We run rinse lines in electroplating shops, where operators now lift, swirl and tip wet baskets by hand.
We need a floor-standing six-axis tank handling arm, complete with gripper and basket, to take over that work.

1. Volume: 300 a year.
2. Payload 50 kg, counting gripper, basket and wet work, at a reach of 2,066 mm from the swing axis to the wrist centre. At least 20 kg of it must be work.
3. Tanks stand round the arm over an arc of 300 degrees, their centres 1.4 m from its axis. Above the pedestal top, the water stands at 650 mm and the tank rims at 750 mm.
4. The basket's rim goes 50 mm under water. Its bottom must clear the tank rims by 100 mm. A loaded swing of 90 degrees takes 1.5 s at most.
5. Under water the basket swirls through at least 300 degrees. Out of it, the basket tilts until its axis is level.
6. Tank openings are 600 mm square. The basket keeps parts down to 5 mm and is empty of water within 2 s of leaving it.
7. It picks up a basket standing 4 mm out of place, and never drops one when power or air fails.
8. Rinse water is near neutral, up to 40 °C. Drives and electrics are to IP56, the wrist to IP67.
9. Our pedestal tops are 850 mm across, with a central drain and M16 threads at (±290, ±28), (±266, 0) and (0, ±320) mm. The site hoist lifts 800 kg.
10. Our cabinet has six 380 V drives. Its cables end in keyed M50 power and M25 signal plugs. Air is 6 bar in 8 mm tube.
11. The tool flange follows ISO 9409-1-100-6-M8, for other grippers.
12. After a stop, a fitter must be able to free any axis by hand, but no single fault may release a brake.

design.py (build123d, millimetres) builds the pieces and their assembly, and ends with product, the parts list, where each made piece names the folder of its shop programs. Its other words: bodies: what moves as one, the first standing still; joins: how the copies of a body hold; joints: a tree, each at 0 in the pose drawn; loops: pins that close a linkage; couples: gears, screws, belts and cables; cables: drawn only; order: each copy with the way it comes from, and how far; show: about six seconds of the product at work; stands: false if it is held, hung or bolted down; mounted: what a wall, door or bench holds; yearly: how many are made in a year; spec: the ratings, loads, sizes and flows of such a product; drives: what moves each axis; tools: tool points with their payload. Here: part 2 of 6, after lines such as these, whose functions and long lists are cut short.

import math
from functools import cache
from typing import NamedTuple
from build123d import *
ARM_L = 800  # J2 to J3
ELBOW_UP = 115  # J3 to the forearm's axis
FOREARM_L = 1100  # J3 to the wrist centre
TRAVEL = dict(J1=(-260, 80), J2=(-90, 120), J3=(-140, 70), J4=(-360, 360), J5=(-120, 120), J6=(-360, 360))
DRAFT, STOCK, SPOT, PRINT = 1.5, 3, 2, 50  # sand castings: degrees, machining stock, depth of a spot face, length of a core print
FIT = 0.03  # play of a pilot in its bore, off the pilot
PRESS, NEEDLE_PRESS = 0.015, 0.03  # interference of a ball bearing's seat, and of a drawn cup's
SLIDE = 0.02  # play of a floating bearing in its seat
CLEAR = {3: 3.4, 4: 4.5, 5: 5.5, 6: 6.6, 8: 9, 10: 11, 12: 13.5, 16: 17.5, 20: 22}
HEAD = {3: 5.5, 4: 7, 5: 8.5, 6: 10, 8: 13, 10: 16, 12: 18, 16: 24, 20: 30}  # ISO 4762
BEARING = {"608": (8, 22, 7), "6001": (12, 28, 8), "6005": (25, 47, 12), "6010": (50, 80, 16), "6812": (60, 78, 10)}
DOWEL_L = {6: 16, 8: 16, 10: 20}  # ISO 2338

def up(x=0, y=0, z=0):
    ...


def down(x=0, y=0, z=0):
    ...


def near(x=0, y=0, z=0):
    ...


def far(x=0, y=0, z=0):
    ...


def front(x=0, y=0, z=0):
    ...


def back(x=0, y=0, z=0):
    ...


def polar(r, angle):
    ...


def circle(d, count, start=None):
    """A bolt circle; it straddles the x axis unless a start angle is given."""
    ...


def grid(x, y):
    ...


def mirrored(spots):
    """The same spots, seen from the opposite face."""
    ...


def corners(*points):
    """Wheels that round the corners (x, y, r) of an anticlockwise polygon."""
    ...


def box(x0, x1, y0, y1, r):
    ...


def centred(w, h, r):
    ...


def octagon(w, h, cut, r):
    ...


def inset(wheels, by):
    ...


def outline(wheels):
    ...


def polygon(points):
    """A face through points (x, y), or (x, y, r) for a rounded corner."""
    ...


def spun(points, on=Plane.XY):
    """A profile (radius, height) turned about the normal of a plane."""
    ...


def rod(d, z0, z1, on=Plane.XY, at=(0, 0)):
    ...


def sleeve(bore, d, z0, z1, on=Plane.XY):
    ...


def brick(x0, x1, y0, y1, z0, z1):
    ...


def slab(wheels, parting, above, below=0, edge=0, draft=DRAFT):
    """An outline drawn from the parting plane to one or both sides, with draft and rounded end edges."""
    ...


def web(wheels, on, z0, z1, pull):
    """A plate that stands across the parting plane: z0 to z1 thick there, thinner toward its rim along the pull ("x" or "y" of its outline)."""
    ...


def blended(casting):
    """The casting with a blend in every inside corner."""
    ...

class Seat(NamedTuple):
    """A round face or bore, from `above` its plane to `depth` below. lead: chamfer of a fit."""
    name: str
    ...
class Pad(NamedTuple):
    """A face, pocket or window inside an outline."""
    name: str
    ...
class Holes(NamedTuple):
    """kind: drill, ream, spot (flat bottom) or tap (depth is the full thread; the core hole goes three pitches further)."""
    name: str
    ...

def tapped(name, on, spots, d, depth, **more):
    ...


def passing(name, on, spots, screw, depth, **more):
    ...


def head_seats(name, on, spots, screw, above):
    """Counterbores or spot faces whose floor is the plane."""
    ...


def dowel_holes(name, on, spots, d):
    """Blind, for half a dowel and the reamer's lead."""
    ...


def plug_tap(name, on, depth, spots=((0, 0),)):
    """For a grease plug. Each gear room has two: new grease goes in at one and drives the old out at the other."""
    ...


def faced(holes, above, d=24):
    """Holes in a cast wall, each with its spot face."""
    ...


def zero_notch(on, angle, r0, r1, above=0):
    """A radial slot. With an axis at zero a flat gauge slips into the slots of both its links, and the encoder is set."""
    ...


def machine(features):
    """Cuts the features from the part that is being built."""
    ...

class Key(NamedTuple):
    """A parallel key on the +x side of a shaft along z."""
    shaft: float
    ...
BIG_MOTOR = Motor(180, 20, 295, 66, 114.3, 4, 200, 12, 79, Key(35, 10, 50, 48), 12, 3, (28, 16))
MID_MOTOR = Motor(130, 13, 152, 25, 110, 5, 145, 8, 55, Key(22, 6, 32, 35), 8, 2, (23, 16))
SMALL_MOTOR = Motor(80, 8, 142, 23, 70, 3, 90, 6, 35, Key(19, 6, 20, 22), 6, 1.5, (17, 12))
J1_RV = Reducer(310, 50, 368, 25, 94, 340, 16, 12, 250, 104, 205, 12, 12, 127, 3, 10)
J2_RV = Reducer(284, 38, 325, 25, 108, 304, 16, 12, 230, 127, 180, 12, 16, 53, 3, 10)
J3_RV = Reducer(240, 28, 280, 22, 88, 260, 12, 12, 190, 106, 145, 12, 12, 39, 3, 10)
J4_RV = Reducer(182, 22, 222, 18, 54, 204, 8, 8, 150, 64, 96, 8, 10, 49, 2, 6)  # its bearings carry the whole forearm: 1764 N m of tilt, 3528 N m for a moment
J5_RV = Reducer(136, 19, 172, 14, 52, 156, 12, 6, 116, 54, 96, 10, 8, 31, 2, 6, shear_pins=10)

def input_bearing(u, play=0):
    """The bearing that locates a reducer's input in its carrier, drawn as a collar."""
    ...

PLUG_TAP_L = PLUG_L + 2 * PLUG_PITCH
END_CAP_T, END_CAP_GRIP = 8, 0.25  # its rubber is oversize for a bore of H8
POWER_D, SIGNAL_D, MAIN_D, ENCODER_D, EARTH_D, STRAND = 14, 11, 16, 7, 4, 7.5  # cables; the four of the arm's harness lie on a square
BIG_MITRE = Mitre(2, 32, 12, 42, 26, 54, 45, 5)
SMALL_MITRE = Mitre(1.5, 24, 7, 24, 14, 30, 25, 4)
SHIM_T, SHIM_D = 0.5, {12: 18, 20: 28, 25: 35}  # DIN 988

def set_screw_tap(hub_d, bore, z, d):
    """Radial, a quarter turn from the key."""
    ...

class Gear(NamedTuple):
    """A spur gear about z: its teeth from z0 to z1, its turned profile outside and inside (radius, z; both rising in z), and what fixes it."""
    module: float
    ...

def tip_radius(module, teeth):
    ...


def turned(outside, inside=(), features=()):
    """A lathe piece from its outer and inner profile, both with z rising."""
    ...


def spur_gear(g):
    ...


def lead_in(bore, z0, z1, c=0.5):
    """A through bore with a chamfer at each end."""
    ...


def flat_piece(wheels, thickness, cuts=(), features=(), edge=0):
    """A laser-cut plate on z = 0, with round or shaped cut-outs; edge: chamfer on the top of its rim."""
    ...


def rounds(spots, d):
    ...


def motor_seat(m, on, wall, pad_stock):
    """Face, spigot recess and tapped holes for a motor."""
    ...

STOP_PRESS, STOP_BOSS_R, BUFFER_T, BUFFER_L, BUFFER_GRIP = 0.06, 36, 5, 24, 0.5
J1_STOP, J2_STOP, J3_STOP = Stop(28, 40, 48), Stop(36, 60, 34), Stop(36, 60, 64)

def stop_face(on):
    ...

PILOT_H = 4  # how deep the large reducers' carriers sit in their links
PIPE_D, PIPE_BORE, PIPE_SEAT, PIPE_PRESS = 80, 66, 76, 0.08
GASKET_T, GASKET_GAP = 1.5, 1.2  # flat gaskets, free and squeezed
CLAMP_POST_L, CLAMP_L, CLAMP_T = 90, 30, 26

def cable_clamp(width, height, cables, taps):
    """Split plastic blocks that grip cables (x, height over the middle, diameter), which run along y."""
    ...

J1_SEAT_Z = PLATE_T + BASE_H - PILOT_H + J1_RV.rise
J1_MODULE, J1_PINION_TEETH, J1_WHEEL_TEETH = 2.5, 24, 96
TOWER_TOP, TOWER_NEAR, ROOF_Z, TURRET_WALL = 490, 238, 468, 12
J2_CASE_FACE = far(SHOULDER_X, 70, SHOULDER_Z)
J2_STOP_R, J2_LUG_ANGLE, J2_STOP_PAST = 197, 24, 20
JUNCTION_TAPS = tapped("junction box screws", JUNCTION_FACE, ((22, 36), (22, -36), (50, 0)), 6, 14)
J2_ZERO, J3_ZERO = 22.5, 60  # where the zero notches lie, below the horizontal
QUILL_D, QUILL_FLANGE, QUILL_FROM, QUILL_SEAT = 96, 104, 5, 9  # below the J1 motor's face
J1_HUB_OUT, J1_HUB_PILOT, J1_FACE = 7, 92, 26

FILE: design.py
J1_HUB_TAPS = tapped("centre gear screws", down(z=-J1_HUB_OUT), circle(108, 6), 8, 16)
J1_WHEEL_WEB = 12
J1_WHEEL = Gear(J1_MODULE, J1_WHEEL_TEETH, 0, J1_FACE, ((tip_radius(J1_MODULE, J1_WHEEL_TEETH), 0), (tip_radius(J1_MODULE, J1_WHEEL_TEETH), J1_FACE)),
                (*lead_in(J1_HUB_PILOT, 0, J1_WHEEL_WEB), (106, J1_WHEEL_WEB), (106, J1_FACE)), holes=(passing("screws", up(z=J1_WHEEL_WEB), J1_HUB_TAPS.spots, 8, J1_WHEEL_WEB),))
J1_WHEEL_Z = J1_SEAT_Z + J1_RV.seat + J1_HUB_OUT


def make_j1_input():
    with BuildPart() as hub:
        r, bore = (J1_HUB_PILOT - FIT) / 2, PIPE_D / 2 + 2
        add(spun([(bore, -J1_HUB_OUT - 6), (r, -J1_HUB_OUT - 6), (r, -J1_HUB_OUT), (J1_RV.bore / 2 - 0.1, -J1_HUB_OUT), (J1_RV.bore / 2 - 0.1, 60), (bore, 60)]))
        add(input_bearing(J1_RV))
        machine([J1_HUB_TAPS])
    return hub.part


def make_centre_gear():
    return spur_gear(J1_WHEEL)


def pinion(m, module, teeth, z0, z1, hub_d, start):
    """Keyed on a motor's shaft and locked by a set screw; in the motor's coordinates."""
    r = tip_radius(module, teeth)
    hub = ((hub_d / 2 - 1, start), (hub_d / 2, start + 1), (hub_d / 2, z0)) if z0 > start else ()
    return Gear(module, teeth, z0, z1, (*hub, (r, z0), (r, z1)), lead_in(m.key.shaft, start, z1), m.key, (set_screw_tap(hub_d, m.key.shaft, start + m.end_screw * 0.9, 8 if m is BIG_MOTOR else 5),))


# The J1 pinion's teeth lie beyond the motor's shaft, so it has its own bearing next to them, which floats in a quill from the turret's roof
J1_TEETH_Z = TOWER_TOP - J1_WHEEL_Z - J1_FACE - 2
J1_JOURNAL = (BEARING["6010"][0] + PRESS, J1_TEETH_Z - 4 - BEARING["6010"][2], J1_TEETH_Z - 4)  # diameter, from, to


def with_journal(gear, d, z0, z1):
    hub_r = gear.outside[1][0]
    return gear._replace(outside=(*gear.outside[:2], (hub_r, z0 - 2), (d / 2, z0), (d / 2, z1), (d / 2 + 1.8, z1), (d / 2 + 1.8, gear.z0), *gear.outside[3:]))


J1_PINION = with_journal(pinion(BIG_MOTOR, J1_MODULE, J1_PINION_TEETH, J1_TEETH_Z, J1_TEETH_Z + J1_FACE + 4, 49.5, 10), *J1_JOURNAL)
QUILL_BORE, QUILL_LIP, QUILL_TO = BEARING["6010"][1] + SLIDE, J1_JOURNAL[2] + 0.5, J1_TEETH_Z - 0.5  # the lip would catch a loose pinion
QUILL_OUTSIDE = ((QUILL_FLANGE / 2, QUILL_FROM), (QUILL_FLANGE / 2, QUILL_SEAT), ((QUILL_D + PIPE_PRESS) / 2, QUILL_SEAT), ((QUILL_D + PIPE_PRESS) / 2, QUILL_SEAT + 15), (QUILL_D / 2 - 1, QUILL_SEAT + 19), (QUILL_D / 2 - 1, QUILL_TO))
QUILL_INSIDE = ((QUILL_BORE / 2 + 1, QUILL_FROM), (QUILL_BORE / 2 + 1, J1_JOURNAL[1] - 6), (QUILL_BORE / 2, J1_JOURNAL[1] - 2), (QUILL_BORE / 2, QUILL_LIP), (37, QUILL_LIP), (37, QUILL_TO))


def make_j1_pinion():
    return spur_gear(J1_PINION)


def make_quill():
    return turned(QUILL_OUTSIDE, QUILL_INSIDE)


INPUT_WEB = 14


@cache
def make_input_gear(u, m, reach):
    """Sold with the reducer; keyed and bolted to the motor's shaft, in the motor's coordinates."""
    with BuildPart() as gear:
        add(sleeve(m.key.shaft, u.bore - 0.2, 10, m.shaft_l))
        add(sleeve(CLEAR[m.end_screw], u.bore - 0.2, m.shaft_l, m.shaft_l + INPUT_WEB))
        add(sleeve(HEAD[m.end_screw] + 2, u.bore - 0.2, m.shaft_l + INPUT_WEB, reach))
        add(m.key.groove(10, m.shaft_l), mode=Mode.SUBTRACT)
    return gear.part


JUNCTION_W, JUNCTION_H, JUNCTION_DEPTH, JUNCTION_FLOOR, JUNCTION_LID_T = 130, 146, 54, 6, 5
JUNCTION = octagon(JUNCTION_W, JUNCTION_H, 26, 12)
JUNCTION_LID_TAPS = tapped("lid screws", up(z=JUNCTION_DEPTH), grid(47, 55), 5, 13)
JUNCTION_IN = tapped("harness gland", down(-36, 0, 0), ((0, 0),), 25, JUNCTION_FLOOR + 0.5, fine=1.5)
JUNCTION_OUT = tapped("motor cable glands", front(JUNCTION_W / 2, 0, 31), ((-22, 0), (22, 0)), 25, 9, fine=1.5)
JUNCTION_ENCODER_IN = tapped("encoder cable gland", down(-34, -34, 0), ((0, 0),), 16, JUNCTION_FLOOR + 0.5, fine=1.5)
JUNCTION_VENT = tapped("breather", back(-JUNCTION_W / 2, 10, 36), ((0, 0),), 12, 7.5, fine=1.5)
STRIP_T = 5


class Terminals(NamedTuple):
    """A plug-in terminal block of two tiers, along y."""
    width: float
    height: float
    ways: int
    pitch: float

    @property
    def half(self):
        return self.ways / 2 * self.pitch / 2

    @property
    def screws(self):
        return (0, self.half + 5), (0, -self.half - 5)


POWER_STRIP, ENCODER_BLOCK = Terminals(30, 34, 24, 7.5), Terminals(20, 14, 32, 2.5)  # a motor takes six ways of the one and seven of the other
JUNCTION_STRIP_TAPS = tapped("terminal strip", up(-2, 0, JUNCTION_FLOOR), POWER_STRIP.screws, 4, JUNCTION_FLOOR + 0.5)
JUNCTION_BLOCK_TAPS = tapped("encoder block", up(33, 0, JUNCTION_FLOOR), ENCODER_BLOCK.screws, 4, JUNCTION_FLOOR + 0.5)
JUNCTION_EARTH_TAP = tapped("earth screw", up(-38, 32, JUNCTION_FLOOR), ((0, 0),), 6, JUNCTION_FLOOR + 0.5)
JUNCTION_ROOM = octagon(JUNCTION_W - 14, JUNCTION_H - 14, 30, 11)
JUNCTION_CUTS = [Pad("room", up(z=JUNCTION_DEPTH), JUNCTION_ROOM, depth=JUNCTION_DEPTH - JUNCTION_FLOOR), JUNCTION_LID_TAPS,
                 passing("fixing screws", up(z=JUNCTION_FLOOR), JUNCTION_TAPS.spots, 6, JUNCTION_FLOOR), JUNCTION_STRIP_TAPS, JUNCTION_BLOCK_TAPS, JUNCTION_EARTH_TAP, JUNCTION_IN, JUNCTION_ENCODER_IN, JUNCTION_OUT, JUNCTION_VENT]


def make_junction_box():
    return flat_piece(JUNCTION, JUNCTION_DEPTH, features=JUNCTION_CUTS)


def make_junction_lid():
    return flat_piece(JUNCTION, JUNCTION_LID_T, rounds(JUNCTION_LID_TAPS.spots, CLEAR[5]))


def make_junction_gasket():
    return flat_piece(JUNCTION, GASKET_T, [JUNCTION_ROOM, *rounds(JUNCTION_LID_TAPS.spots, CLEAR[5])])


@cache
def make_terminals(t):  # its single plugs are left out
    w = t.width / 2
    with BuildPart() as strip:
        add([brick(2 - w, w - 2, -t.half - 9, t.half + 9, 0, STRIP_T), brick(-w, w, -t.half, t.half, STRIP_T, t.height)])
        with Locations((0, 0, t.height)), GridLocations(0, t.pitch, 1, t.ways // 2 - 1):
            Box(t.width, t.pitch / 5, t.pitch, mode=Mode.SUBTRACT)
        add([rod(CLEAR[4], 0, STRIP_T, at=p) for p in t.screws], mode=Mode.SUBTRACT)
    return strip.part


# ================================================================ lower arm (origin on J2, z toward J3)
ARM_NEAR, ARM_PARTING, ARM_FAR, ARM_WALL, ARM_SKIRT = 135, 205, 265, 10, 110
ARM_HUB_R, ARM_HEAD_R = 170, 150
ARM_OUTLINE = ((0, 0, ARM_HUB_R), (318, 600, -200), (0, ARM_L, ARM_HEAD_R), (-293, 590, -200), (-125, 205, -62))
STEP_Z, RAMP_L = 280, 36  # the thick lower part ends in a ramp
ARM_PANEL, ARM_PANEL_T = box(-45, 95, 335, 520, 10), 3
J2_CARRIER_Y, J3_CASE_Y = J2_CASE_FACE.origin.Y + J2_RV.rise, 68
J3_CARRIER_Y = J3_CASE_Y + J3_RV.rise
HUB_T = 20
HUBS = ((0, J2_RV, J2_CARRIER_Y, ARM_HUB_R), (ARM_L, J3_RV, J3_CARRIER_Y, ARM_HEAD_R))
HUB_COVER_T, HUB_COVER_IN, HUB_MOUTH_IN, HUB_FLANGE_T = 4, 14, 40, 10  # the covers on the far side and their flanges
HUB_COVER_TAPS = [tapped("cover screws", far(0, ARM_FAR, z), circle(2 * r - 50, 8), 6, HUB_FLANGE_T + 0.5) for z, _, _, r in HUBS]
CARRIER_HEADS = [head_seats("carrier screw heads", far(0, y + HUB_T, z), u.carrier_spots, u.carrier_screw, 4) for z, u, y, _ in HUBS]
HARNESS_HOLE, HUB_WAY_D, HUB_CAP_D = 50, 44, 50
ARM_EARTH_TAP = tapped("earth screw", far(-54, J2_CARRIER_Y + HUB_T), ((0, 0),), 6, 12)
J3_STOP_R, J3_STOP_ANGLE, J3_STOP_PAST = 172, 70, 16.5  # the pin is on the elbow, two ears are on the arm's head
J3_EARS = (J3_STOP_ANGLE - TRAVEL["J3"][0] + J3_STOP_PAST, J3_STOP_ANGLE - TRAVEL["J3"][1] - J3_STOP_PAST)
ARM_SCREW_TAPS = tapped("accessory holes", near(25, ARM_NEAR - ARM_PANEL_T + SPOT, 420), ((-58, 0), (58, 0)), 6, ARM_WALL + ARM_PANEL_T - SPOT + 0.5)
RAMP_TAP = tapped("accessory hole in the ramp", near(27, ARM_NEAR - 6, 314), ((0, 0),), 6, 8)
ARM_CUTS = [cut for (z, u, y, r), taps, heads in zip(HUBS, HUB_COVER_TAPS, CARRIER_HEADS) for cut in (
    Seat("hub face", near(0, y - PILOT_H, z), u.spigot + 6, above=y - PILOT_H - ARM_SKIRT + 1),
    Seat("carrier pilot", near(0, y - PILOT_H, z), u.carrier_d, PILOT_H, lead=1),
    Seat("cover face", taps.on, 2 * (r - HUB_COVER_IN) + 8, above=STOCK + 0.5), taps, heads)]
CARRIER_DOWELS = [u.carrier_dowel(near(0, y, z)) for z, u, y, _ in HUBS]
HUB_WAYS = [Holes("way to the input gear's screw", near(0, y, z), ((0, 0),), HUB_WAY_D, HUB_T + 3) for z, _, y, _ in HUBS]
HUB_CAP_SEATS = [Seat("cap seat", far(0, y + HUB_T, z), HUB_CAP_D, END_CAP_T + 1, lead=1) for z, _, y, _ in HUBS]  # bored to H8, with a shoulder
HUB_CAP_CUTS = [cut for seat in HUB_CAP_SEATS for cut in (Seat("cap face", seat.on, HUB_CAP_D + 12, above=4), seat)]
CARRIER_HOLES = [passing("carrier screws", near(0, y, z), u.carrier_spots, u.carrier_screw, HUB_T + SPOT) for z, u, y, _ in HUBS]
ARM_CUTS += [*HUB_CAP_CUTS, *HUB_WAYS, *CARRIER_HOLES, *CARRIER_DOWELS, *faced(ARM_EARTH_TAP, 4, 26), *faced(ARM_SCREW_TAPS, 4, 12), *faced(RAMP_TAP, 14, 12),
             zero_notch(near(0, ARM_SKIRT), -J2_ZERO, 143, 161, 1), zero_notch(near(0, ARM_SKIRT, ARM_L), -J3_ZERO, 121, 142, 1)]


def arm_step(y, top, lean):
    wheels = ((0, 0, ARM_HUB_R - 10), (140 - 0.11 * top, top, 16), (-42, top, 16), (-125, 205, -72))
    return (near(0, y) * outline(inset(wheels, lean))).outer_wire()


@cache
def arm_outside():
    pad = near(0, ARM_NEAR + 2)
    with BuildPart() as arm:
        add(slab(ARM_OUTLINE, near(0, ARM_PARTING), ARM_PARTING - ARM_NEAR, ARM_FAR + STOCK - ARM_PARTING, edge=7))
        add(Solid.make_loft([arm_step(ARM_NEAR + 2, STEP_Z + RAMP_L, 0), arm_step(ARM_SKIRT, STEP_Z, 3)], ruled=True))
        add(slab(((0, ARM_L, ARM_HEAD_R - 10),), pad, ARM_NEAR + 2 - ARM_SKIRT, edge=4, draft=3))
        add(slab(tuple((*polar(J2_STOP_R, 90 - J2_LUG_ANGLE + a), 16) for a in (-8, 8)), near(0, ARM_SKIRT + 2), 32, edge=4, draft=4))  # lug that meets the J2 stops
        for z, u, y, _ in HUBS:
            depth = y - PILOT_H - STOCK - ARM_SKIRT
            add(slab(((0, -z, u.spigot / 2),), far(0, ARM_SKIRT - 1), depth + 1, edge=4, draft=3), mode=Mode.SUBTRACT)
        add(blended(arm.part), mode=Mode.REPLACE)
        add(slab(ARM_PANEL, pad, 2 + ARM_PANEL_T, edge=2, draft=10))  # raised panel for accessories
        add(slab(((72, 253, 8), (150, 217, 8)), pad, ARM_NEAR + 12 - ARM_SKIRT, edge=3, draft=3))  # rib over the lug
        add(slab(((141, 221, 10), (154, 215, 10)), near(0, ARM_PARTING), ARM_PARTING - ARM_SKIRT + 6, ARM_FAR - ARM_PARTING - 6, edge=3))  # it runs on across the arm's front
        for angle in J3_EARS:
            add(slab(((*polar(J3_STOP_R - 15, angle), 26), (*polar(J3_STOP_R, angle), 22)), near(0, ARM_PARTING, ARM_L), ARM_PARTING - ARM_SKIRT - 1, 8, edge=3))
    return arm.part


@cache
def arm_core():
    parting = near(0, ARM_PARTING)
    with BuildPart() as core:
        add(slab(inset(ARM_OUTLINE, ARM_WALL), parting, ARM_PARTING - ARM_NEAR - ARM_WALL + 1, ARM_FAR + STOCK - ARM_PARTING - ARM_WALL, edge=5))
        add(slab(box(-38, 106, 178, STEP_Z + 4, 14), near(0, ARM_NEAR + 20), 35, edge=5, draft=3))
        for z, u, y, r in HUBS:
            add(spun([(0, 100), (r - 7, 100), (r - 7, y + HUB_T + SPOT, 6), (0, y + HUB_T + SPOT)], far(z=z)), mode=Mode.SUBTRACT)
            add(sleeve(2 * (r - HUB_MOUTH_IN), 2 * (r - 7), ARM_FAR - HUB_FLANGE_T, ARM_FAR, far(z=z)), mode=Mode.SUBTRACT)
        add(arm_prints())
    return core.part


def arm_prints():
    return [slab(((0, -z, r - HUB_MOUTH_IN + 1),), far(0, ARM_FAR - 30), 90) for z, _, _, r in HUBS]


def make_lower_arm():
    with BuildPart() as arm:
        add(arm_outside())
        add(arm_core(), mode=Mode.SUBTRACT)
        machine(ARM_CUTS)
    return arm.part


HUB_COVERS = [((0, 0, r - HUB_COVER_IN),) for _, _, _, r in HUBS]
SHOULDER_COVER_EDGE = 0.5  # chamfer on its rim


def hub_cover(k, cuts=(), edge=0):
    return flat_piece(HUB_COVERS[k], HUB_COVER_T, [*rounds(HUB_COVER_TAPS[k].spots, CLEAR[6]), *cuts], edge=edge)


def make_shoulder_cover():
    drain = (0, ARM_HUB_R - HUB_MOUTH_IN - 4)
    return hub_cover(0, rounds([(0, 0)], HARNESS_HOLE) + rounds([drain], 6), SHOULDER_COVER_EDGE)


def make_elbow_cover():
    return hub_cover(1, rounds([(0, 0)], HARNESS_HOLE))


# ================================================================ elbow (origin on J3, x along the forearm)
ELBOW_R, ELBOW_FRONT, ELBOW_REAR, SHELF_Z = 150, 196, -156, 256
WRIST_MODULE, WHEEL_FACE = 1.5, 15  # J4 and J5 input stages
J4_PINION_TEETH, J4_WHEEL_TEETH, J5_PINION_TEETH, J5_WHEEL_TEETH = 24, 106, 25, 95
J4_DISTANCE, J5_DISTANCE = WRIST_MODULE * (J4_PINION_TEETH + J4_WHEEL_TEETH) / 2, WRIST_MODULE * (J5_PINION_TEETH + J5_WHEEL_TEETH) / 2
TUBE_D, TUBE_BORE, ROD_D = 25, 15, 12
TUBE_BEARING_D, TUBE_BEARING_W = BEARING["6005"][1:]
TUBE_SEAL_D, TUBE_SEAL_W, TUBE_WAY = 40, 7, 34  # a lip seal closes each gear room where the drive tube leaves it
WAVE_D, WAVE_BORE, WAVE_T, WAVE_H = 46.6, 39.2, 0.6, 2.2  # wave spring as fitted; free it is 3.9 high


def tube_seal_seat(on):
    return Seat("tube seal", on, TUBE_SEAL_D, TUBE_SEAL_W + 1, lead=0.5)


J3_MOTOR_FACE, J3_CASE_FACE = near(0, -4), far(0, J3_CASE_Y)
ELBOW_FRONT_FACE, ELBOW_REAR_FACE = front(ELBOW_FRONT, 0, ELBOW_UP), back(ELBOW_REAR, 0, ELBOW_UP)
CASE_PILOT, CASE_PILOT_H = 60, 4
# The housing of the J5 and J6 motors, seen from behind: y across, z down
CUP_SCREWS = ((71, -48), (71, 48), (50, 122), (-50, 122), (-71, 48), (-71, -48))
CUP_OUTLINE = (*[(x, y, 15) for x, y in CUP_SCREWS], (0, -2, 83))
CUP_STEP, CUP_L, CUP_WALL = 47, 93, 12  # faces of the J5 and of the J6 motor
CUP_DOWELS = dowel_holes("motor housing dowels", ELBOW_REAR_FACE, ((59, 85), (-59, 85)), 6)
J3_MOTOR_SEAT = motor_seat(MID_MOTOR, J3_MOTOR_FACE, 22, STOCK + 0.5)
J3_CASE_TAPS = tapped("J3 case screws", J3_CASE_FACE, J3_RV.case_spots, 12, 26)
GEAR_CASE_TAPS = tapped("gear case screws", ELBOW_FRONT_FACE, ((-22, 55), (22, 55), (55, 22), (55, -22), (22, -55), (-22, -55)), 10, 22)
CUP_TAPS = tapped("motor housing screws", ELBOW_REAR_FACE, CUP_SCREWS, 8, 18)
SHELF_TAPS = tapped("valve box screws", up(62, 0, SHELF_Z), grid(26, 22), 6, 12)
TERMINAL_FACE = near(-59, -37, ELBOW_UP + 2)
ELBOW_STRIP_TAPS, ELBOW_BLOCK_TAPS = (tapped("terminal block", Plane(TERMINAL_FACE.location * Pos(0, y) * Rot(0, 0, 90)), t.screws, 4, 7) for t, y in ((POWER_STRIP, 14), (ENCODER_BLOCK, -19)))
J3_PLUG_TAP = plug_tap("J3 grease plugs", J3_MOTOR_FACE, 22, ((84, -10), (-10, -84)))
CLAMP_TAP = tapped("harness clamp", far(168, J3_CASE_Y, 62), ((0, 0),), 8, 17)
BRACKET_TAPS = tapped("harness bracket", far(0, 66), ((90, -245), (181, -215)), 8, 18)
J3_STOP_FACE = Plane(J3_CASE_FACE.location * Pos(*polar(J3_STOP_R, -J3_STOP_ANGLE)))
GEAR_CASE_DOWEL = dowel_holes("gear case dowel", ELBOW_FRONT_FACE, ((0, 95),), 6)
ELBOW_SEAL_SEAT = tube_seal_seat(ELBOW_REAR_FACE.offset(-TUBE_BEARING_W - WAVE_H))
J3_GEAR_WAY = Holes("input gear way", J3_MOTOR_FACE.offset(-6), ((0, 0),), 50, 15)
ELBOW_CUTS = [
    Seat("J3 case seat", J3_CASE_FACE, 2 * ELBOW_R - 6, above=20),
    Seat("J3 case pilot", J3_CASE_FACE, J3_RV.spigot, J3_RV.seat + 2, lead=1),
    J3_CASE_TAPS, J3_RV.case_dowel(J3_CASE_FACE), zero_notch(J3_CASE_FACE, J3_ZERO, 137, ELBOW_R + 2, STOCK + 1),
    stop_face(J3_STOP_FACE), J3_STOP.socket(J3_STOP_FACE),
    *J3_MOTOR_SEAT,
    J3_GEAR_WAY,
    *faced(J3_PLUG_TAP, 4),
    Pad("gear case face", ELBOW_FRONT_FACE, box(-55, 85, -90, 155, 11), above=6),
    Seat("gear case pilot", ELBOW_FRONT_FACE, CASE_PILOT, CASE_PILOT_H + 1, lead=0.5),
    GEAR_CASE_TAPS, GEAR_CASE_DOWEL,
    Pad("motor housing face", ELBOW_REAR_FACE, box(-95, 95, -95, 150, 11), above=6),
    Seat("tube bearing", ELBOW_REAR_FACE, TUBE_BEARING_D + SLIDE, TUBE_BEARING_W + WAVE_H, lead=0.5), ELBOW_SEAL_SEAT,
    CUP_TAPS, CUP_DOWELS,
    Pad("shelf", up(z=SHELF_Z), box(5, 125, -56, 84, 11), above=6),
    SHELF_TAPS,
    Pad("terminal block face", TERMINAL_FACE, centred(120, 70, 7), above=4),
    ELBOW_STRIP_TAPS, ELBOW_BLOCK_TAPS,
    Pad("clamp face", CLAMP_TAP.on, centred(70, 40, 11), above=4), CLAMP_TAP,
    *faced(BRACKET_TAPS, 4, 20),
]


@cache
def elbow_outside():
    nose = ELBOW_FRONT + STOCK + 2
    with BuildPart() as elbow:
        add(slab(((0, 0, ELBOW_R), (170, 66, 20), (170, 140, 15), (-118, 140, 15)), near(), 7, J3_CASE_Y + STOCK, edge=3))
        add(slab(box(ELBOW_REAR + 4, nose - 8, ELBOW_UP - 39, ELBOW_UP + 43, 12), near(), 40, 44, edge=8))  # neck round the drive shafts
        add(slab(corners((nose - 36, 40, 8), (nose, 40, 8), (nose, SHELF_Z + 4, 8), (18, SHELF_Z + 4, 8), (18, SHELF_Z - 22, 8), (nose - 36, SHELF_Z - 26, 12)), near(), 41, 69, edge=3))  # flange and shelf
        add(web(CUP_OUTLINE, ELBOW_REAR_FACE, -29, STOCK + 2, "x"))
        add(slab(((*polar(J3_STOP_R, J3_STOP_ANGLE), STOP_BOSS_R),), near(), 5, J3_CASE_Y + STOCK, edge=3))  # boss of the J3 stop
        add(spun([(128, 0), (146, 0), (143, 118, 3), (131, 118, 3)], near()) & slab(corners((0, 0, 5), (*polar(240, -100), 5), (*polar(240, -18), 5)), near(), 120, draft=3))  # lip under the J3 motor
        add(spun([(0, -52), (95, -52, 8), (96, -33, 4), (116, -33, 4), (117, STOCK + 1), (0, STOCK + 1)], J3_CASE_FACE), mode=Mode.SUBTRACT)
    return elbow.part


@cache
def elbow_core():
    rear, nose = ELBOW_REAR - PRINT, ELBOW_FRONT + PRINT
    with BuildPart() as core:
        add(spun([(0, rear - 1), (TUBE_WAY / 2, rear), (TUBE_WAY / 2, ELBOW_REAR + 27), (22.5, ELBOW_REAR + 40), (22.5, nose), (0, nose + 1)], front(0, 0, ELBOW_UP)))
        for lobe in (((148, 48, 11), (134, ELBOW_UP, 16)), ((-128, 68, 11), (-114, ELBOW_UP, 14))):  # they hollow the corners beside the J3 seat
            add(slab(lobe, near(0, 5), 0, 48, edge=5))
    return core.part


def make_elbow():
    with BuildPart() as elbow:
        add(elbow_outside())
        add(elbow_core(), mode=Mode.SUBTRACT)
        machine(ELBOW_CUTS)
    return elbow.part


# The harness leaves the lower arm on J3's own axis and comes back to the elbow in a free loop, which keeps its shape and only twists
LOOP_R, LOOP_ANGLE, BRACKET_T, CLAMP_PITCH = 230, 62, 4, 29
LOOP_END = polar(LOOP_R, -LOOP_ANGLE)
BRACKET = ((*LOOP_END, 35), *[(x, y, 12) for x, y in BRACKET_TAPS.spots])


def make_harness_bracket():
    return flat_piece(BRACKET, BRACKET_T, rounds([LOOP_END], HARNESS_HOLE) + rounds(BRACKET_TAPS.spots, CLEAR[8]))


def make_harness_clamp():
    """Twin clamp DIN 3015-3, size 2: it keeps the valve's cable and hose clear of the lower arm."""
    return cable_clamp(53, CLAMP_T, [(side * CLAMP_PITCH / 2, 0, SIGNAL_D) for side in (-1, 1)], CLAMP_TAP)


# J4 gear case: z = 0 on the elbow's front face, z along the forearm
CASE_R, CASE_FLOOR, J4_SEAT = 114, 22, 75
J4_ROOM_R = tip_radius(WRIST_MODULE, J4_WHEEL_TEETH) + 2
J4_MOTOR_XY = polar(J4_DISTANCE, 160)
J4_MOTOR_FACE = down(*J4_MOTOR_XY)
J4_MOTOR_TAPS = tapped("motor screws", J4_MOTOR_FACE, SMALL_MOTOR.spots, 6, 14)
J4_CASE_TAPS = tapped("J4 case screws", up(z=J4_SEAT), J4_RV.case_spots, 8, 19)
GEAR_CASE_HEADS = head_seats("screw heads", up(z=CASE_FLOOR - 10), GEAR_CASE_TAPS.spots, 10, 10)
J4_PLUG_TAPS = [plug_tap("J4 grease plug", on, 30) for on in (near(0, 4 - CASE_R, 38), front(CASE_R - 4, 0, 38))]
CASE_SEAL_SEAT = tube_seal_seat(down(z=CASE_PILOT_H + 1))
GEAR_CASE_CUTS = [
    Seat("J4 case seat", up(z=J4_SEAT), 2 * CASE_R + 2, above=STOCK + 0.5),
    Seat("J4 case pilot", up(z=J4_SEAT), J4_RV.spigot, J4_RV.seat + 1, lead=1),
    Seat("wheel room", up(z=J4_SEAT - J4_RV.seat - 1), 2 * J4_ROOM_R, J4_SEAT - J4_RV.seat - 1 - CASE_FLOOR),
    GEAR_CASE_HEADS,
    passing("screws", GEAR_CASE_HEADS.on, GEAR_CASE_TAPS.spots, 10, CASE_FLOOR - 10),
    J4_CASE_TAPS, J4_RV.case_dowel(up(z=J4_SEAT)), zero_notch(up(z=J4_SEAT), 90, 103, CASE_R + 1),
    Pad("rear face", down(), box(-155, 115, -185, 115, 11), above=STOCK + 0.5),
    Seat("pilot ring", down(), CASE_PILOT, CASE_PILOT_H + 1, lead=0.5),
    CASE_SEAL_SEAT,
    Seat("shaft way", CASE_SEAL_SEAT.on.offset(-CASE_SEAL_SEAT.depth), TUBE_WAY, 14),
    GEAR_CASE_DOWEL._replace(on=down(), spots=mirrored(GEAR_CASE_DOWEL.spots)),
    Seat("motor spigot", J4_MOTOR_FACE, SMALL_MOTOR.spigot, SMALL_MOTOR.spigot_h + 1, lead=0.4),
    Seat("pinion room", J4_MOTOR_FACE.offset(-4), 50, 39),
    J4_MOTOR_TAPS,
    *[cut for tap in J4_PLUG_TAPS for cut in faced(tap, 5)],
    Holes("lifting eye", front(62, 146, 40), ((0, 0),), 24, 26, above=2),
]


@cache
def gear_case_casting():
    rear = up(z=-STOCK)
    with BuildPart() as case:
        add(slab(((0, 0, CASE_R),), rear, J4_SEAT + 2 * STOCK, edge=3))
        add(slab(centred(96, 96, 16), up(*J4_MOTOR_XY, -STOCK), 58, edge=8))
        add(slab(box(40, 62, 70, 172, 9), rear, 72, edge=4))  # lifting lug
        add(spun([(0, CASE_FLOOR + STOCK), (J4_ROOM_R - STOCK - 1, CASE_FLOOR + STOCK, 5), (J4_ROOM_R - STOCK + 1, J4_SEAT + 2 * STOCK), (0, J4_SEAT + 2 * STOCK)]), mode=Mode.SUBTRACT)
    return blended(case.part)


def make_gear_case():
    with BuildPart() as case:
        add(gear_case_casting())
        machine(GEAR_CASE_CUTS)
    return case.part


PILOT_RING_OUTSIDE = (((CASE_PILOT - FIT) / 2 - 0.5, -CASE_PILOT_H - 0.9), ((CASE_PILOT - FIT) / 2, -CASE_PILOT_H - 0.4), ((CASE_PILOT - FIT) / 2, CASE_PILOT_H + 0.4), ((CASE_PILOT - FIT) / 2 - 0.5, CASE_PILOT_H + 0.9))
PILOT_RING_INSIDE = lead_in(48, -CASE_PILOT_H - 0.9, CASE_PILOT_H + 0.9)

def make_pilot_ring():  # centres the gear case on the elbow
    return turned(PILOT_RING_OUTSIDE, PILOT_RING_INSIDE)


WHEEL_HUB = 13
J4_KEY = Key(40, 6, 20, -15)  # on the reducer's input sleeve
J4_WHEEL_Z = -WHEEL_FACE - WHEEL_HUB - 1


def wheel(teeth, key, hub_d):
    r, top = tip_radius(WRIST_MODULE, teeth), WHEEL_FACE + WHEEL_HUB
    nose = key.shaft / 2 + 3.4
    return Gear(WRIST_MODULE, teeth, 0, WHEEL_FACE, ((r, 0), (r, WHEEL_FACE), (hub_d / 2, WHEEL_FACE), (hub_d / 2, top - 1), (nose, top - 1), (nose, top)), lead_in(key.shaft, 0, top), key,
                (set_screw_tap(hub_d, key.shaft, WHEEL_FACE + 6, 5),))


J4_WHEEL = wheel(J4_WHEEL_TEETH, J4_KEY, 58)
J4_TEETH_Z = J4_SEAT - J4_RV.seat + J4_WHEEL_Z
J4_PINION = pinion(SMALL_MOTOR, WRIST_MODULE, J4_PINION_TEETH, J4_TEETH_Z - 1, J4_TEETH_Z + WHEEL_FACE + 1, 32, 6)
J5_TEETH_Z = CUP_STEP - WHEEL_FACE - WHEEL_HUB
J5_PINION = pinion(SMALL_MOTOR, WRIST_MODULE, J5_PINION_TEETH, J5_TEETH_Z - 1, J5_TEETH_Z + WHEEL_FACE + 1, 32, 6)


def make_j4_input():
    with BuildPart() as hub:
        add([sleeve(TUBE_D + 3, J4_KEY.shaft - FIT / 2, J4_WHEEL_Z, -1), sleeve(TUBE_D + 3, J4_RV.bore - 0.2, -1, 48), input_bearing(J4_RV)])
        machine([J4_KEY.slot])
    return hub.part


def make_j4_wheel():
    return spur_gear(J4_WHEEL)


def make_j4_pinion():
    return spur_gear(J4_PINION)


def make_j5_pinion():
    return spur_gear(J5_PINION)


# Housing of the J5 gears and the J6 coupling: z = 0 on the elbow's rear face, z toward the motors
J6_MOTOR_FACE, J5_MOTOR_FACE = up(z=CUP_L), up(0, J5_DISTANCE, CUP_STEP)
J6_MOTOR_TAPS, J5_MOTOR_TAPS = (tapped("motor screws", on, SMALL_MOTOR.spots, 6, CUP_WALL + 2) for on in (J6_MOTOR_FACE, J5_MOTOR_FACE))
PILLARS = grid(50, 34)
PILLAR_HEADS = head_seats("pillar screw heads", down(z=CUP_STEP - 4), PILLARS, 8, 10)
CUP_ROOM = ((0, 0, 77), (0, J5_DISTANCE - 4, 40))
CUP_TOWER, COUPLING_ROOM = centred(126, 92, 12), 60
CUP_PLUG_TAPS = [plug_tap("J5 grease plug", on, CUP_WALL + 1) for on in (up(0, -62, CUP_STEP), far(0, 134, 20))]
CUP_CUTS = [
    Pad("joint face", down(), box(-95, 95, -150, 95, 11), above=STOCK + 0.5),
    PILLAR_HEADS, CUP_DOWELS._replace(on=down(), spots=mirrored(CUP_DOWELS.spots)),
    Pad("J6 motor face", J6_MOTOR_FACE, inset(CUP_TOWER, -4), above=STOCK + 0.5),
    Pad("J5 motor face", J5_MOTOR_FACE, box(-54, 54, -43, 60, 11), above=STOCK + 0.5),
    *[Seat("motor spigot", on, SMALL_MOTOR.spigot, CUP_WALL + 1, lead=0.4) for on in (J6_MOTOR_FACE, J5_MOTOR_FACE)],
    J6_MOTOR_TAPS, J5_MOTOR_TAPS,
    passing("pillar screws", up(z=CUP_L), PILLARS, 8, CUP_L - PILLAR_HEADS.on.origin.Z),
    head_seats("screw heads", up(z=CUP_STEP), CUP_SCREWS, 8, STOCK + 0.5),
    passing("screws", down(), mirrored(CUP_SCREWS), 8, CUP_STEP),
    *[cut for tap in CUP_PLUG_TAPS for cut in faced(tap, 4)],
]


def cup_outside():
    with BuildPart() as cup:
        add(slab(CUP_OUTLINE, up(z=-STOCK), CUP_STEP + 2 * STOCK, edge=3, draft=1.2))
        add(slab(CUP_TOWER, up(z=-STOCK), CUP_L + 2 * STOCK, edge=3, draft=1.2))
    return cup.part


def cup_core():
    with BuildPart() as core:
        add(slab(CUP_ROOM, up(z=-STOCK), CUP_STEP - CUP_WALL + STOCK, PRINT, edge=4))
        add(slab(((0, 0, COUPLING_ROOM / 2 + 2),), up(), CUP_L - CUP_WALL + 4, edge=4))
    return core.part


def make_motor_housing():
    with BuildPart() as cup:
        add(cup_outside())
        add(cup_core(), mode=Mode.SUBTRACT)
        machine(CUP_CUTS)
    return cup.part


# Rear cover: sections across it (y, top, rear, belly, lobe)
COVER_WALL, COVER_PARTING, COVER_REAR, COVER_LID_T = 5, -20, -418, 4
COVER_ROWS = ((-190, 198, -372, -62, -210), (-105, 228, -421, -66, -216), (COVER_PARTING, 240, -424, -70, -220), (78, 228, -421, -66, -216), (96, 208, -398, -62, -210))
COVER_FACE = back(COVER_REAR, 0, 82)
COVER_STEP, COVER_STEP_Y = box(-368, -285, -260, -195, 6), -125  # recess in the top edge, seen from the far side
COVER_LID = centred(150, 240, 14)
COVER_TAPS = tapped("lid screws", COVER_FACE, grid(68, 104) + ((68, 0), (-68, 0)), 5, 12)
APRON_TAPS = tapped("apron screws", near(0, COVER_ROWS[0][0]), ((-13, 5), (-25, 165)), 4, COVER_WALL + 0.5)
APRON, APRON_T = corners((-20, -20, 4), (150, 42, 12), (174, 68, 12), (45, 207, 12), (-35, 185, 4)), 3
COVER_BOSS_R, COVER_BOSS_H = 9, 2  # inside, behind each accessory hole
COVER_SCREW_TAPS = tapped("accessory holes", APRON_TAPS.on.offset(-SPOT), ((-283, 63), (-235, 50), (-235, -29)), 5, COVER_WALL + COVER_BOSS_H - SPOT + 0.5)
COVER_SCREW_CUTS = faced(COVER_SCREW_TAPS, 4, 11)  # spot faces under the blanking screws
COVER_CUTS = [Pad("lid face", COVER_FACE, inset(COVER_LID, -1), above=7), Pad("hatch", COVER_FACE, centred(122, 200, 11), depth=16), COVER_TAPS, APRON_TAPS, *COVER_SCREW_CUTS]


def cover_body(wall):
    sections = []
    for k, (y, top, rear, belly, lobe) in enumerate(COVER_ROWS):
        end = (k == 0) - (k == len(COVER_ROWS) - 1)
        side = corners((rear + 2.8 * wall, belly + wall, 18 - wall), (-228 + (lobe + 210) + wall, belly + wall, 10 + wall), (-222 + (lobe + 210) + wall, lobe - 8 + wall, 105 - wall),
                       (70, lobe + 52 + wall, 10), (70, top + 4 - wall, 10), (rear + 2.8 * wall, top - 8 - wall, 18 - wall))
        sections.append((near(0, y + end * wall) * outline(side)).outer_wire())
    return (Solid.make_loft(sections, ruled=True) - slab(inset(COVER_STEP, -wall), far(0, COVER_STEP_Y - 70), 70 + wall, edge=3)).solid()


def cover_outside():
    return cover_body(0).fuse(slab(((-220, -50, 5), (-220, 46, 5)), APRON_TAPS.on.offset(-1), 3, edge=1.5, draft=10))  # with the rib that carries the lobe's edge on


def cover_inside():
    wall = APRON_TAPS.on.offset(1 - COVER_WALL)
    return cover_body(COVER_WALL).cut(*[slab(((x, y, COVER_BOSS_R),), wall, 0, COVER_BOSS_H + 1, draft=20) for x, y in COVER_SCREW_TAPS.spots])


def cover_prints():
    """What the core takes away at the open front, and round the J3 reducer."""
    return [slab(corners((14, -240, 8), (90, -240, 8), (90, 262, 8), (-24, 262, 8)), near(0, COVER_PARTING), 190, 136),
            slab(((0, 0, ELBOW_R + 9),), far(0, 60), 70)]


def make_rear_cover():
    with BuildPart() as cover:
        add(cover_outside())
        add([cover_inside(), *cover_prints()], mode=Mode.SUBTRACT)
        machine(COVER_CUTS)
    return cover.part


def make_apron():
    """Keeps splashes off the J3 and J4 motors."""
    return flat_piece(APRON, APRON_T, rounds(APRON_TAPS.spots, CLEAR[4]))


LID_PILLARS = tuple((x, y + COVER_FACE.origin.Z - ELBOW_UP) for x, y in PILLARS)


def make_rear_lid():
    return flat_piece(COVER_LID, COVER_LID_T, rounds(COVER_TAPS.spots, CLEAR[5]) + rounds(LID_PILLARS, CLEAR[8]))


POST_D, PILLAR_L = 16, ELBOW_REAR - CUP_L - COVER_REAR


def post_taps(length):
    return [tapped("end", on, ((0, 0),), 8, 20) for on in (down(), up(z=length))]


def post(length):
    """Round bar, tapped at both ends."""
    with BuildPart() as bar:
        Cylinder(POST_D / 2, length, align=(Align.CENTER, Align.CENTER, Align.MIN))
        machine(post_taps(length))
    return bar.part


def make_cover_pillar():
    return post(PILLAR_L)


# Valve box: z = 0 on the shelf
BOX_L, BOX_W, BOX_H, BOX_X, BOX_Y = 295, 140, 118, -45, -10
TRAY_T, HOOD_T, TRAY_LIP = 4, 2, 24
TRAY_W, TRAY_L = BOX_W - 2 * HOOD_T, BOX_L - 12
TRAY_SCREWS = tuple((SHELF_TAPS.on.origin.X - BOX_X + x, y - BOX_Y) for x, y in SHELF_TAPS.spots)
HOOD_SCREW_X, HOOD_SCREW_Z = 120, 17
TRAY_LIP_TAPS = [tapped("hood screws", on, ((-HOOD_SCREW_X, 0), (HOOD_SCREW_X, 0)), 4, TRAY_T + 0.5) for on in (near(0, -TRAY_W / 2, HOOD_SCREW_Z), far(0, TRAY_W / 2, HOOD_SCREW_Z))]
VALVE_H = 26
VALVE_TAPS = tapped("valve screws", up(-10, 35, TRAY_T), ((-26, -9), (26, 9)), 4, TRAY_T + 0.5)
VALVE_PORTS = near(28, -31, 15), up(-10, -6, VALVE_H + 14), up(10, 6, VALVE_H + 14)  # push-in: P, A, B
VALVE_EXHAUSTS = far(-12, 17, 15), far(12, 17, 15)  # with silencers; the hood's open corners let the air out
BOX_INLETS, BOX_INLET_D = ((-34, 40), (32, 40)), 24  # x, z in the near wall
REGULATOR_FOOT = 5
REGULATOR_TAPS = tapped("regulator screws", up(25, -36, TRAY_T), ((-22, 0), (22, 0)), 4, TRAY_T + 0.5)
REGULATOR_PORTS = near(7, -22, BOX_INLETS[1][1] - TRAY_T), far(-7, 22, 15)  # push-in: in, out
BOX_OUTLETS, BOX_OUTLET_D = ((2, 55), (28, 55)), 14  # y, z in the front wall
TRAY_CUTS = [VALVE_TAPS, REGULATOR_TAPS, *TRAY_LIP_TAPS]


def channel(width, height, t, length):
    """A bent U along x, open toward +z, its inner radius one thickness."""
    w = width / 2
    section = polygon([(-w, height), (-w, 0, 2 * t), (w, 0, 2 * t), (w, height), (w - t, height), (w - t, t, t), (t - w, t, t), (t - w, height)])
    return Solid.extrude(front(-length / 2) * section, (length, 0, 0))


def make_valve_tray():
    with BuildPart() as tray:
        add(channel(TRAY_W, TRAY_LIP, TRAY_T, TRAY_L))
        add([rod(CLEAR[6], 0, TRAY_T, at=p) for p in TRAY_SCREWS], mode=Mode.SUBTRACT)
        machine(TRAY_CUTS)
    return tray.part


def make_valve_hood():
    top, gap = down(z=BOX_H).location, 4 * HOOD_T
    with BuildPart() as hood:
        add(channel(BOX_W, BOX_H, HOOD_T, BOX_L - gap).moved(top))
        add(channel(BOX_L, BOX_H, HOOD_T, BOX_W - gap).moved(top * Rot(0, 0, 90)))
        add([rod(CLEAR[4], -BOX_W, BOX_W, near(x, 0, HOOD_SCREW_Z)) for x in (-HOOD_SCREW_X, HOOD_SCREW_X)], mode=Mode.SUBTRACT)
        add([rod(BOX_INLET_D, 0, BOX_W, near(x, 0, z)) for x, z in BOX_INLETS], mode=Mode.SUBTRACT)
        add([rod(BOX_OUTLET_D, 0, BOX_L, front(0, y, z)) for y, z in BOX_OUTLETS], mode=Mode.SUBTRACT)
    return hood.part


def make_valve():
    with BuildPart() as valve:
        add([brick(-38, 38, -17, 17, 0, VALVE_H), brick(-84, -38, -14, 14, 1, VALVE_H - 2), brick(38, 84, -14, 14, 1, VALVE_H - 2)])
        add([rod(16, -16, 0, port) for port in VALVE_PORTS])
        add([rod(10, -2, 9, port) for port in VALVE_EXHAUSTS])
        add([rod(CLEAR[4], 0, VALVE_H, at=p) for p in VALVE_TAPS.spots], mode=Mode.SUBTRACT)
    return valve.part


def make_regulator():
    """Fixed at 3 bar, which holds the cylinder to the 2.4 kN that the gripper's toggle is sized for."""
    with BuildPart() as regulator:
        add([brick(-28, 28, -8, 8, 0, REGULATOR_FOOT), brick(-16, 16, -12, 12, 0, 44), rod(22, 44, 66)])
        add([rod(16, -12, 0, port) for port in REGULATOR_PORTS])
        add([rod(CLEAR[4], 0, REGULATOR_FOOT, at=p) for p in REGULATOR_TAPS.spots], mode=Mode.SUBTRACT)
    return regulator.part


# ================================================================ forearm (origin at the wrist centre, x toward the tool)
ADAPTER_R, ADAPTER_T, ADAPTER_SINK, ADAPTER_PILOT = 87, 22, 3, 112
ADAPTER_X = ELBOW_FRONT + J4_SEAT + J4_RV.rise - FOREARM_L  # the J4 carrier's face
ROOT_X, ROOT_T, FOREARM_WALL = ADAPTER_X + ADAPTER_T, 14, 7
ROOT_SPOTS = circle(152, 8)
ADAPTER_TAPS = tapped("forearm screws", up(z=ADAPTER_T), ROOT_SPOTS, 8, ADAPTER_T + ADAPTER_SINK + 0.5)
ADAPTER_HEADS = head_seats("carrier screw heads", up(z=ADAPTER_T - 7), J4_RV.carrier_spots, 10, 11)
ADAPTER_HOLES = passing("carrier screws", up(z=ADAPTER_T + 4), J4_RV.carrier_spots, 10, ADAPTER_T + 4)
ROOT_DOWEL = dowel_holes("root dowel", up(z=ADAPTER_T), circle(152, 1, 0), 6)
ADAPTER_DOWEL, ADAPTER_NOTCH = J4_RV.carrier_dowel(down()), zero_notch(up(z=ADAPTER_T), 90, 78, ADAPTER_R + 1)
ADAPTER_CUTS = [ADAPTER_HEADS, ADAPTER_HOLES, ADAPTER_TAPS, ROOT_DOWEL, ADAPTER_DOWEL, ADAPTER_NOTCH]
MID_BEARING_Z, ADAPTER_SEAL_SEAT = ADAPTER_T + 3 - TUBE_BEARING_W, tube_seal_seat(down())
MID_FLOAT = 0.5  # of the tube's middle bearing each way, between a shoulder and a circlip
BORE_CLIP_T, BORE_GROOVE_D, BORE_GROOVE_W = 1.75, 49.5, 1.85  # DIN 472 for 47 mm
BORE_CLIP_Z = MID_BEARING_Z + TUBE_BEARING_W + MID_FLOAT
ADAPTER_BOSS_R, ADAPTER_BOSS_Z = 31, BORE_CLIP_Z + 6
ADAPTER_OUTSIDE = ((ADAPTER_R - 1, -ADAPTER_SINK), (ADAPTER_R, 1 - ADAPTER_SINK), (ADAPTER_R, ADAPTER_T - 1), (ADAPTER_R - 1, ADAPTER_T), ((ADAPTER_PILOT + 8 - FIT) / 2, ADAPTER_T), ((ADAPTER_PILOT + 8 - FIT) / 2, ADAPTER_T + 3.5), ((ADAPTER_PILOT + 8 - FIT) / 2 - 0.5, ADAPTER_T + 4),
                   (ADAPTER_BOSS_R, ADAPTER_T + 4), (ADAPTER_BOSS_R, ADAPTER_BOSS_Z - 1), (ADAPTER_BOSS_R - 1, ADAPTER_BOSS_Z))
ADAPTER_INSIDE = ((J4_RV.carrier_d / 2 + 0.5, -ADAPTER_SINK), (J4_RV.carrier_d / 2, 0.5 - ADAPTER_SINK), (J4_RV.carrier_d / 2, 0), *lead_in(TUBE_SEAL_D, 0, ADAPTER_SEAL_SEAT.depth + 0.5)[:3],
                  (TUBE_WAY / 2, ADAPTER_SEAL_SEAT.depth), (TUBE_WAY / 2, MID_BEARING_Z - MID_FLOAT), *lead_in(TUBE_BEARING_D + SLIDE, MID_BEARING_Z - MID_FLOAT - 0.5, ADAPTER_BOSS_Z)[1:])


def make_adapter():
    with BuildPart() as adapter:
        add(turned(ADAPTER_OUTSIDE, ADAPTER_INSIDE, ADAPTER_CUTS))
        add(sleeve(TUBE_WAY, BORE_GROOVE_D, BORE_CLIP_Z, BORE_CLIP_Z + BORE_GROOVE_W), mode=Mode.SUBTRACT)
    return adapter.part


NOSE_R, NOSE_NEAR, NOSE_FAR, NOSE_BORE = 60, -52, 56, 72
FOREARM_ROWS = ((ROOT_X + ROOT_T + 8, 66), (-600, 60), (-480, 57), (-220, 52), (-100, 52))  # x, radius
CARTRIDGE_PILOT, CARTRIDGE_D, CARTRIDGE_SPOTS = 42, 60, circle(49, 4)
NOSE_CAP_X = 38
NOSE_FAR_FACE, NOSE_NEAR_FACE = far(0, NOSE_FAR), near(0, NOSE_NEAR)
J5_CARRIER_TAPS = tapped("J5 carrier screws", NOSE_FAR_FACE, J5_RV.carrier_spots, 8, 20)
PIN_SLOT_PLAY, PIN_SLOT_RUN = 0.08, 1.5  # the pilot alone centres the J5 carrier; its shear pins stand in radial slots and bear on their flanks
NOSE_PIN_SLOTS = [Pad("slot for a shear pin", NOSE_FAR_FACE, tuple((x + run, y, (J5_RV.shear_pins + PIN_SLOT_PLAY) / 2) for run in (-PIN_SLOT_RUN, PIN_SLOT_RUN)), DOWEL_L[J5_RV.shear_pins] / 2 + 1)
                  for x, y in J5_RV.carrier_dowel(NOSE_FAR_FACE).spots]
NOSE_CARTRIDGE_TAPS = tapped("cartridge screws", NOSE_NEAR_FACE, CARTRIDGE_SPOTS, 4, 9.5)
CIRCLIP_T, CIRCLIP_GROOVE_D, CIRCLIP_GROOVE_W = 1.2, 24, 1.3  # DIN 471 for 25 mm; its groove of 23.9 is ground to 24
NOSE_BEARING_Z = BIG_MITRE.back + CIRCLIP_T + SHIM_T
NOSE_SEAL_SEAT = tube_seal_seat(front(-NOSE_BEARING_Z - TUBE_BEARING_W))
NOSE_PLUG_TAP = plug_tap("nose grease plug", down(-BIG_MITRE.set_z, 0, -46), PLUG_TAP_L)  # a key reaches the J5 driving gear's set screw through it
ROOT_HEADS = [Pad("seat of a root screw", Plane(Rot(turn, 0, 0) * up(ROOT_X + ROOT_T, y, 62).location), box(0, 18, -16, 16, 7), above=ADAPTER_R - 62) for turn in range(0, 360, 90) for y in (-30, 30)]
ROOT_HOLES = passing("root screws", back(ROOT_X), ROOT_SPOTS, 8, ROOT_T + 1)
FOREARM_CUTS = [
    Seat("root face", back(ROOT_X), 2 * ADAPTER_R + 6, above=8),
    Seat("root pilot", back(ROOT_X), ADAPTER_PILOT + 8, 5, lead=0.5),
    ROOT_HOLES, ROOT_DOWEL._replace(on=back(ROOT_X)),
    Seat("gear room", front(NOSE_R), NOSE_BORE - 2, NOSE_R + NOSE_BEARING_Z, above=1),
    Seat("cap seat", front(NOSE_R), NOSE_BORE, NOSE_R - NOSE_CAP_X, above=1),
    Seat("tube bearing", front(-NOSE_BEARING_Z), TUBE_BEARING_D - PRESS, TUBE_BEARING_W, lead=0.5), NOSE_SEAL_SEAT,
    Seat("J5 carrier face", NOSE_FAR_FACE, 2 * NOSE_R + 4, above=STOCK + 0.5),
    Seat("J5 carrier pilot", NOSE_FAR_FACE, NOSE_BORE, NOSE_FAR - 18, lead=0.5),
    J5_CARRIER_TAPS, *NOSE_PIN_SLOTS,
    Seat("cartridge face", NOSE_NEAR_FACE, 2 * NOSE_R + 4, above=STOCK + 0.5),
    Seat("cartridge pilot", NOSE_NEAR_FACE, CARTRIDGE_PILOT, 28, lead=0.5),
    NOSE_CARTRIDGE_TAPS, zero_notch(NOSE_NEAR_FACE, 90, 52, NOSE_R + 2),
    *faced(NOSE_PLUG_TAP, 7),
    *ROOT_HEADS,
]


@cache
def forearm_outside():
    flange = ROOT_X + ROOT_T
    with BuildPart() as forearm:
        add(spun([(0, ROOT_X - 6), (ADAPTER_R, ROOT_X - STOCK), (ADAPTER_R, flange + 2, 2), (FOREARM_ROWS[0][1] + 1, flange + STOCK, 3), *[(r, x, 200) for x, r in FOREARM_ROWS[1:-1]], (FOREARM_ROWS[-1][1], FOREARM_ROWS[-1][0]), (50, -20), (0, -18)], front()))
        add(slab(((0, 0, NOSE_R + 1),), near(), STOCK - NOSE_NEAR, NOSE_FAR + STOCK, edge=3))
        for turn in range(0, 360, 90):  # ribs at the root
            rib = Solid.make_loft([Wire.make_polygon([(x, -w - 1, 50), (x, w + 1, 50), (x, w - 1, r), (x, 1 - w, r)]) for x, r, w in ((flange - 4, ADAPTER_R - 1, 9), (-530, 57, 7))], ruled=True)
            add(rib.rotate(Axis.X, turn))
    return forearm.part


def forearm_core():
    back_of_seal = NOSE_SEAL_SEAT.on.origin.X - NOSE_SEAL_SEAT.depth - 4
    return spun([(0, ROOT_X - 72), (54, ROOT_X - 70), (54, ROOT_X + 30), *[(r - FOREARM_WALL, x) for x, r in FOREARM_ROWS[1:]], (43, back_of_seal - 4, 8), (TUBE_WAY / 2, back_of_seal),
                 (TUBE_WAY / 2, STOCK - NOSE_BEARING_Z), (31, STOCK - NOSE_BEARING_Z), (31, NOSE_R + 50), (0, NOSE_R + 52)], front())


def make_forearm():
    with BuildPart() as forearm:
        add(forearm_outside())
        add(forearm_core(), mode=Mode.SUBTRACT)
        machine(FOREARM_CUTS)
    return forearm.part


# Drive tube (J5) and rod (J6): z = 0 at the wrist centre, z toward the elbow
# Only the nose bearing locates the tube. The other two slide in their seats as the aluminium arm grows, 0.4 mm in 30 K,
# and a wave spring behind the last one draws the tube against the nose bearing, the way the mitre gears thrust.
# The bare tube goes in from behind, a fitting sleeve over its keyway and groove, through the two seals beside the J4 reducer; no bearing is in the sleeve's way yet.
# The other two seals follow back first over its ends, on the same sleeve. The bearings slide on last and are bonded, the nose one pressed home by its outer ring.
TUBE_GROUND_D = TUBE_D - 0.04  # f7
THRUST_T, NEEDLE_D, NEEDLE_W, ROD_SEAL_W, LIP_GRIP = 2, 16, 10, 3, 0.5
J5_WHEEL_Z = FOREARM_L - ELBOW_REAR + WHEEL_FACE + WHEEL_HUB
TUBE_FROM, TUBE_TO = SMALL_MITRE.back + SHIM_T + THRUST_T, J5_WHEEL_Z + 6  # its ends are ground: they are the rod's thrust faces
COUPLING_D, ROD_HUB_L, SPIDER_L, MOTOR_HUB_L = 40, 15, 10, 27
COUPLING_Z = TUBE_TO + THRUST_T + ROD_HUB_L  # where its spider begins
ROD_FROM, ROD_TO = SMALL_MITRE.nose + 1, COUPLING_Z - 1
TUBE_KEYS = Key(TUBE_D, 5, 16, 44), Key(TUBE_D, 5, 16, J5_WHEEL_Z - 14)
ROD_KEYS = Key(ROD_D, 4, 10, 22.5), Key(ROD_D, 4, 10, ROD_TO - 8)
CIRCLIPS_Z = BIG_MITRE.back + SHIM_T, J5_WHEEL_Z
TUBE_GROOVES = CIRCLIPS_Z[0], CIRCLIPS_Z[1] + CIRCLIP_T - CIRCLIP_GROOVE_W
NEEDLE_DEPTH = ROD_SEAL_W + 1 + NEEDLE_W
NEEDLE_SEATS = [Holes("needle bearing and seal", on, ((0, 0),), NEEDLE_D - NEEDLE_PRESS, NEEDLE_DEPTH + 2, "ream") for on in (down(z=TUBE_FROM), up(z=TUBE_TO))]
BUSH_L = 16  # two bushes, between three spacers in the tube, lift the rod's whirling speed from 930 to 8,400 rpm; it runs at 3,000
# Each sits on two O-rings, which centre it and keep it from turning in any bore from 14.8 to 15.2 (30 to 10% of squeeze). Grease is shut in by the rod's seals.
BUSH_D, BUSH_BORE, BUSH_O_RING, BUSH_RINGS_Z = TUBE_BORE - 0.4, ROD_D + 0.1, (13, 1), (4, BUSH_L - 4)
BUSH_GROOVE_D, BUSH_GROOVE_W = TUBE_BORE - 1.6 * BUSH_O_RING[1], 1.5
BUSH_OUTSIDE, BUSH_INSIDE = ((BUSH_D / 2 - 0.2, 0), (BUSH_D / 2, 0.5), (BUSH_D / 2, BUSH_L - 0.5), (BUSH_D / 2 - 0.2, BUSH_L)), lead_in(BUSH_BORE, 0, BUSH_L, 0.3)
BUSH_PITCH = (TUBE_TO - TUBE_FROM - 2 * NEEDLE_DEPTH + BUSH_L) / 3
SPACER_D, SPACER_WALL, SPACER_L = 14, 0.3, BUSH_PITCH - BUSH_L - 0.1
SPACERS_Z = [TUBE_FROM + NEEDLE_DEPTH + k * BUSH_PITCH for k in range(3)]
BUSHES_Z = [z - BUSH_L for z in SPACERS_Z[1:]]
LEAD, SEAL_LEAD = (1.5, 0.4), (3, 1.25)  # length and height of the lead-in at each end of a shaft; the tube's is that of DIN 3760 for its seals


def shaft_outside(d, z0, z1, lead=LEAD):
    length, height = lead
    return (d / 2 - height, z0), (d / 2, z0 + length), (d / 2, z1 - length), (d / 2 - height, z1)


TUBE_OUTSIDE = shaft_outside(TUBE_GROUND_D, TUBE_FROM, TUBE_TO, SEAL_LEAD)


def make_drive_tube():
    with BuildPart() as tube:
        add(turned(TUBE_OUTSIDE, ((TUBE_BORE / 2, TUBE_FROM), (TUBE_BORE / 2, TUBE_TO)), [k.slot for k in TUBE_KEYS] + NEEDLE_SEATS))
        add([sleeve(CIRCLIP_GROOVE_D, TUBE_D + 1, z, z + CIRCLIP_GROOVE_W) for z in TUBE_GROOVES], mode=Mode.SUBTRACT)
    return tube.part


@cache
def make_rod_bush():
    with BuildPart() as bush:
        add(turned(BUSH_OUTSIDE, BUSH_INSIDE))
        add([sleeve(BUSH_GROOVE_D, TUBE_BORE, z - BUSH_GROOVE_W / 2, z + BUSH_GROOVE_W / 2) for z in BUSH_RINGS_Z], mode=Mode.SUBTRACT)
    return bush.part
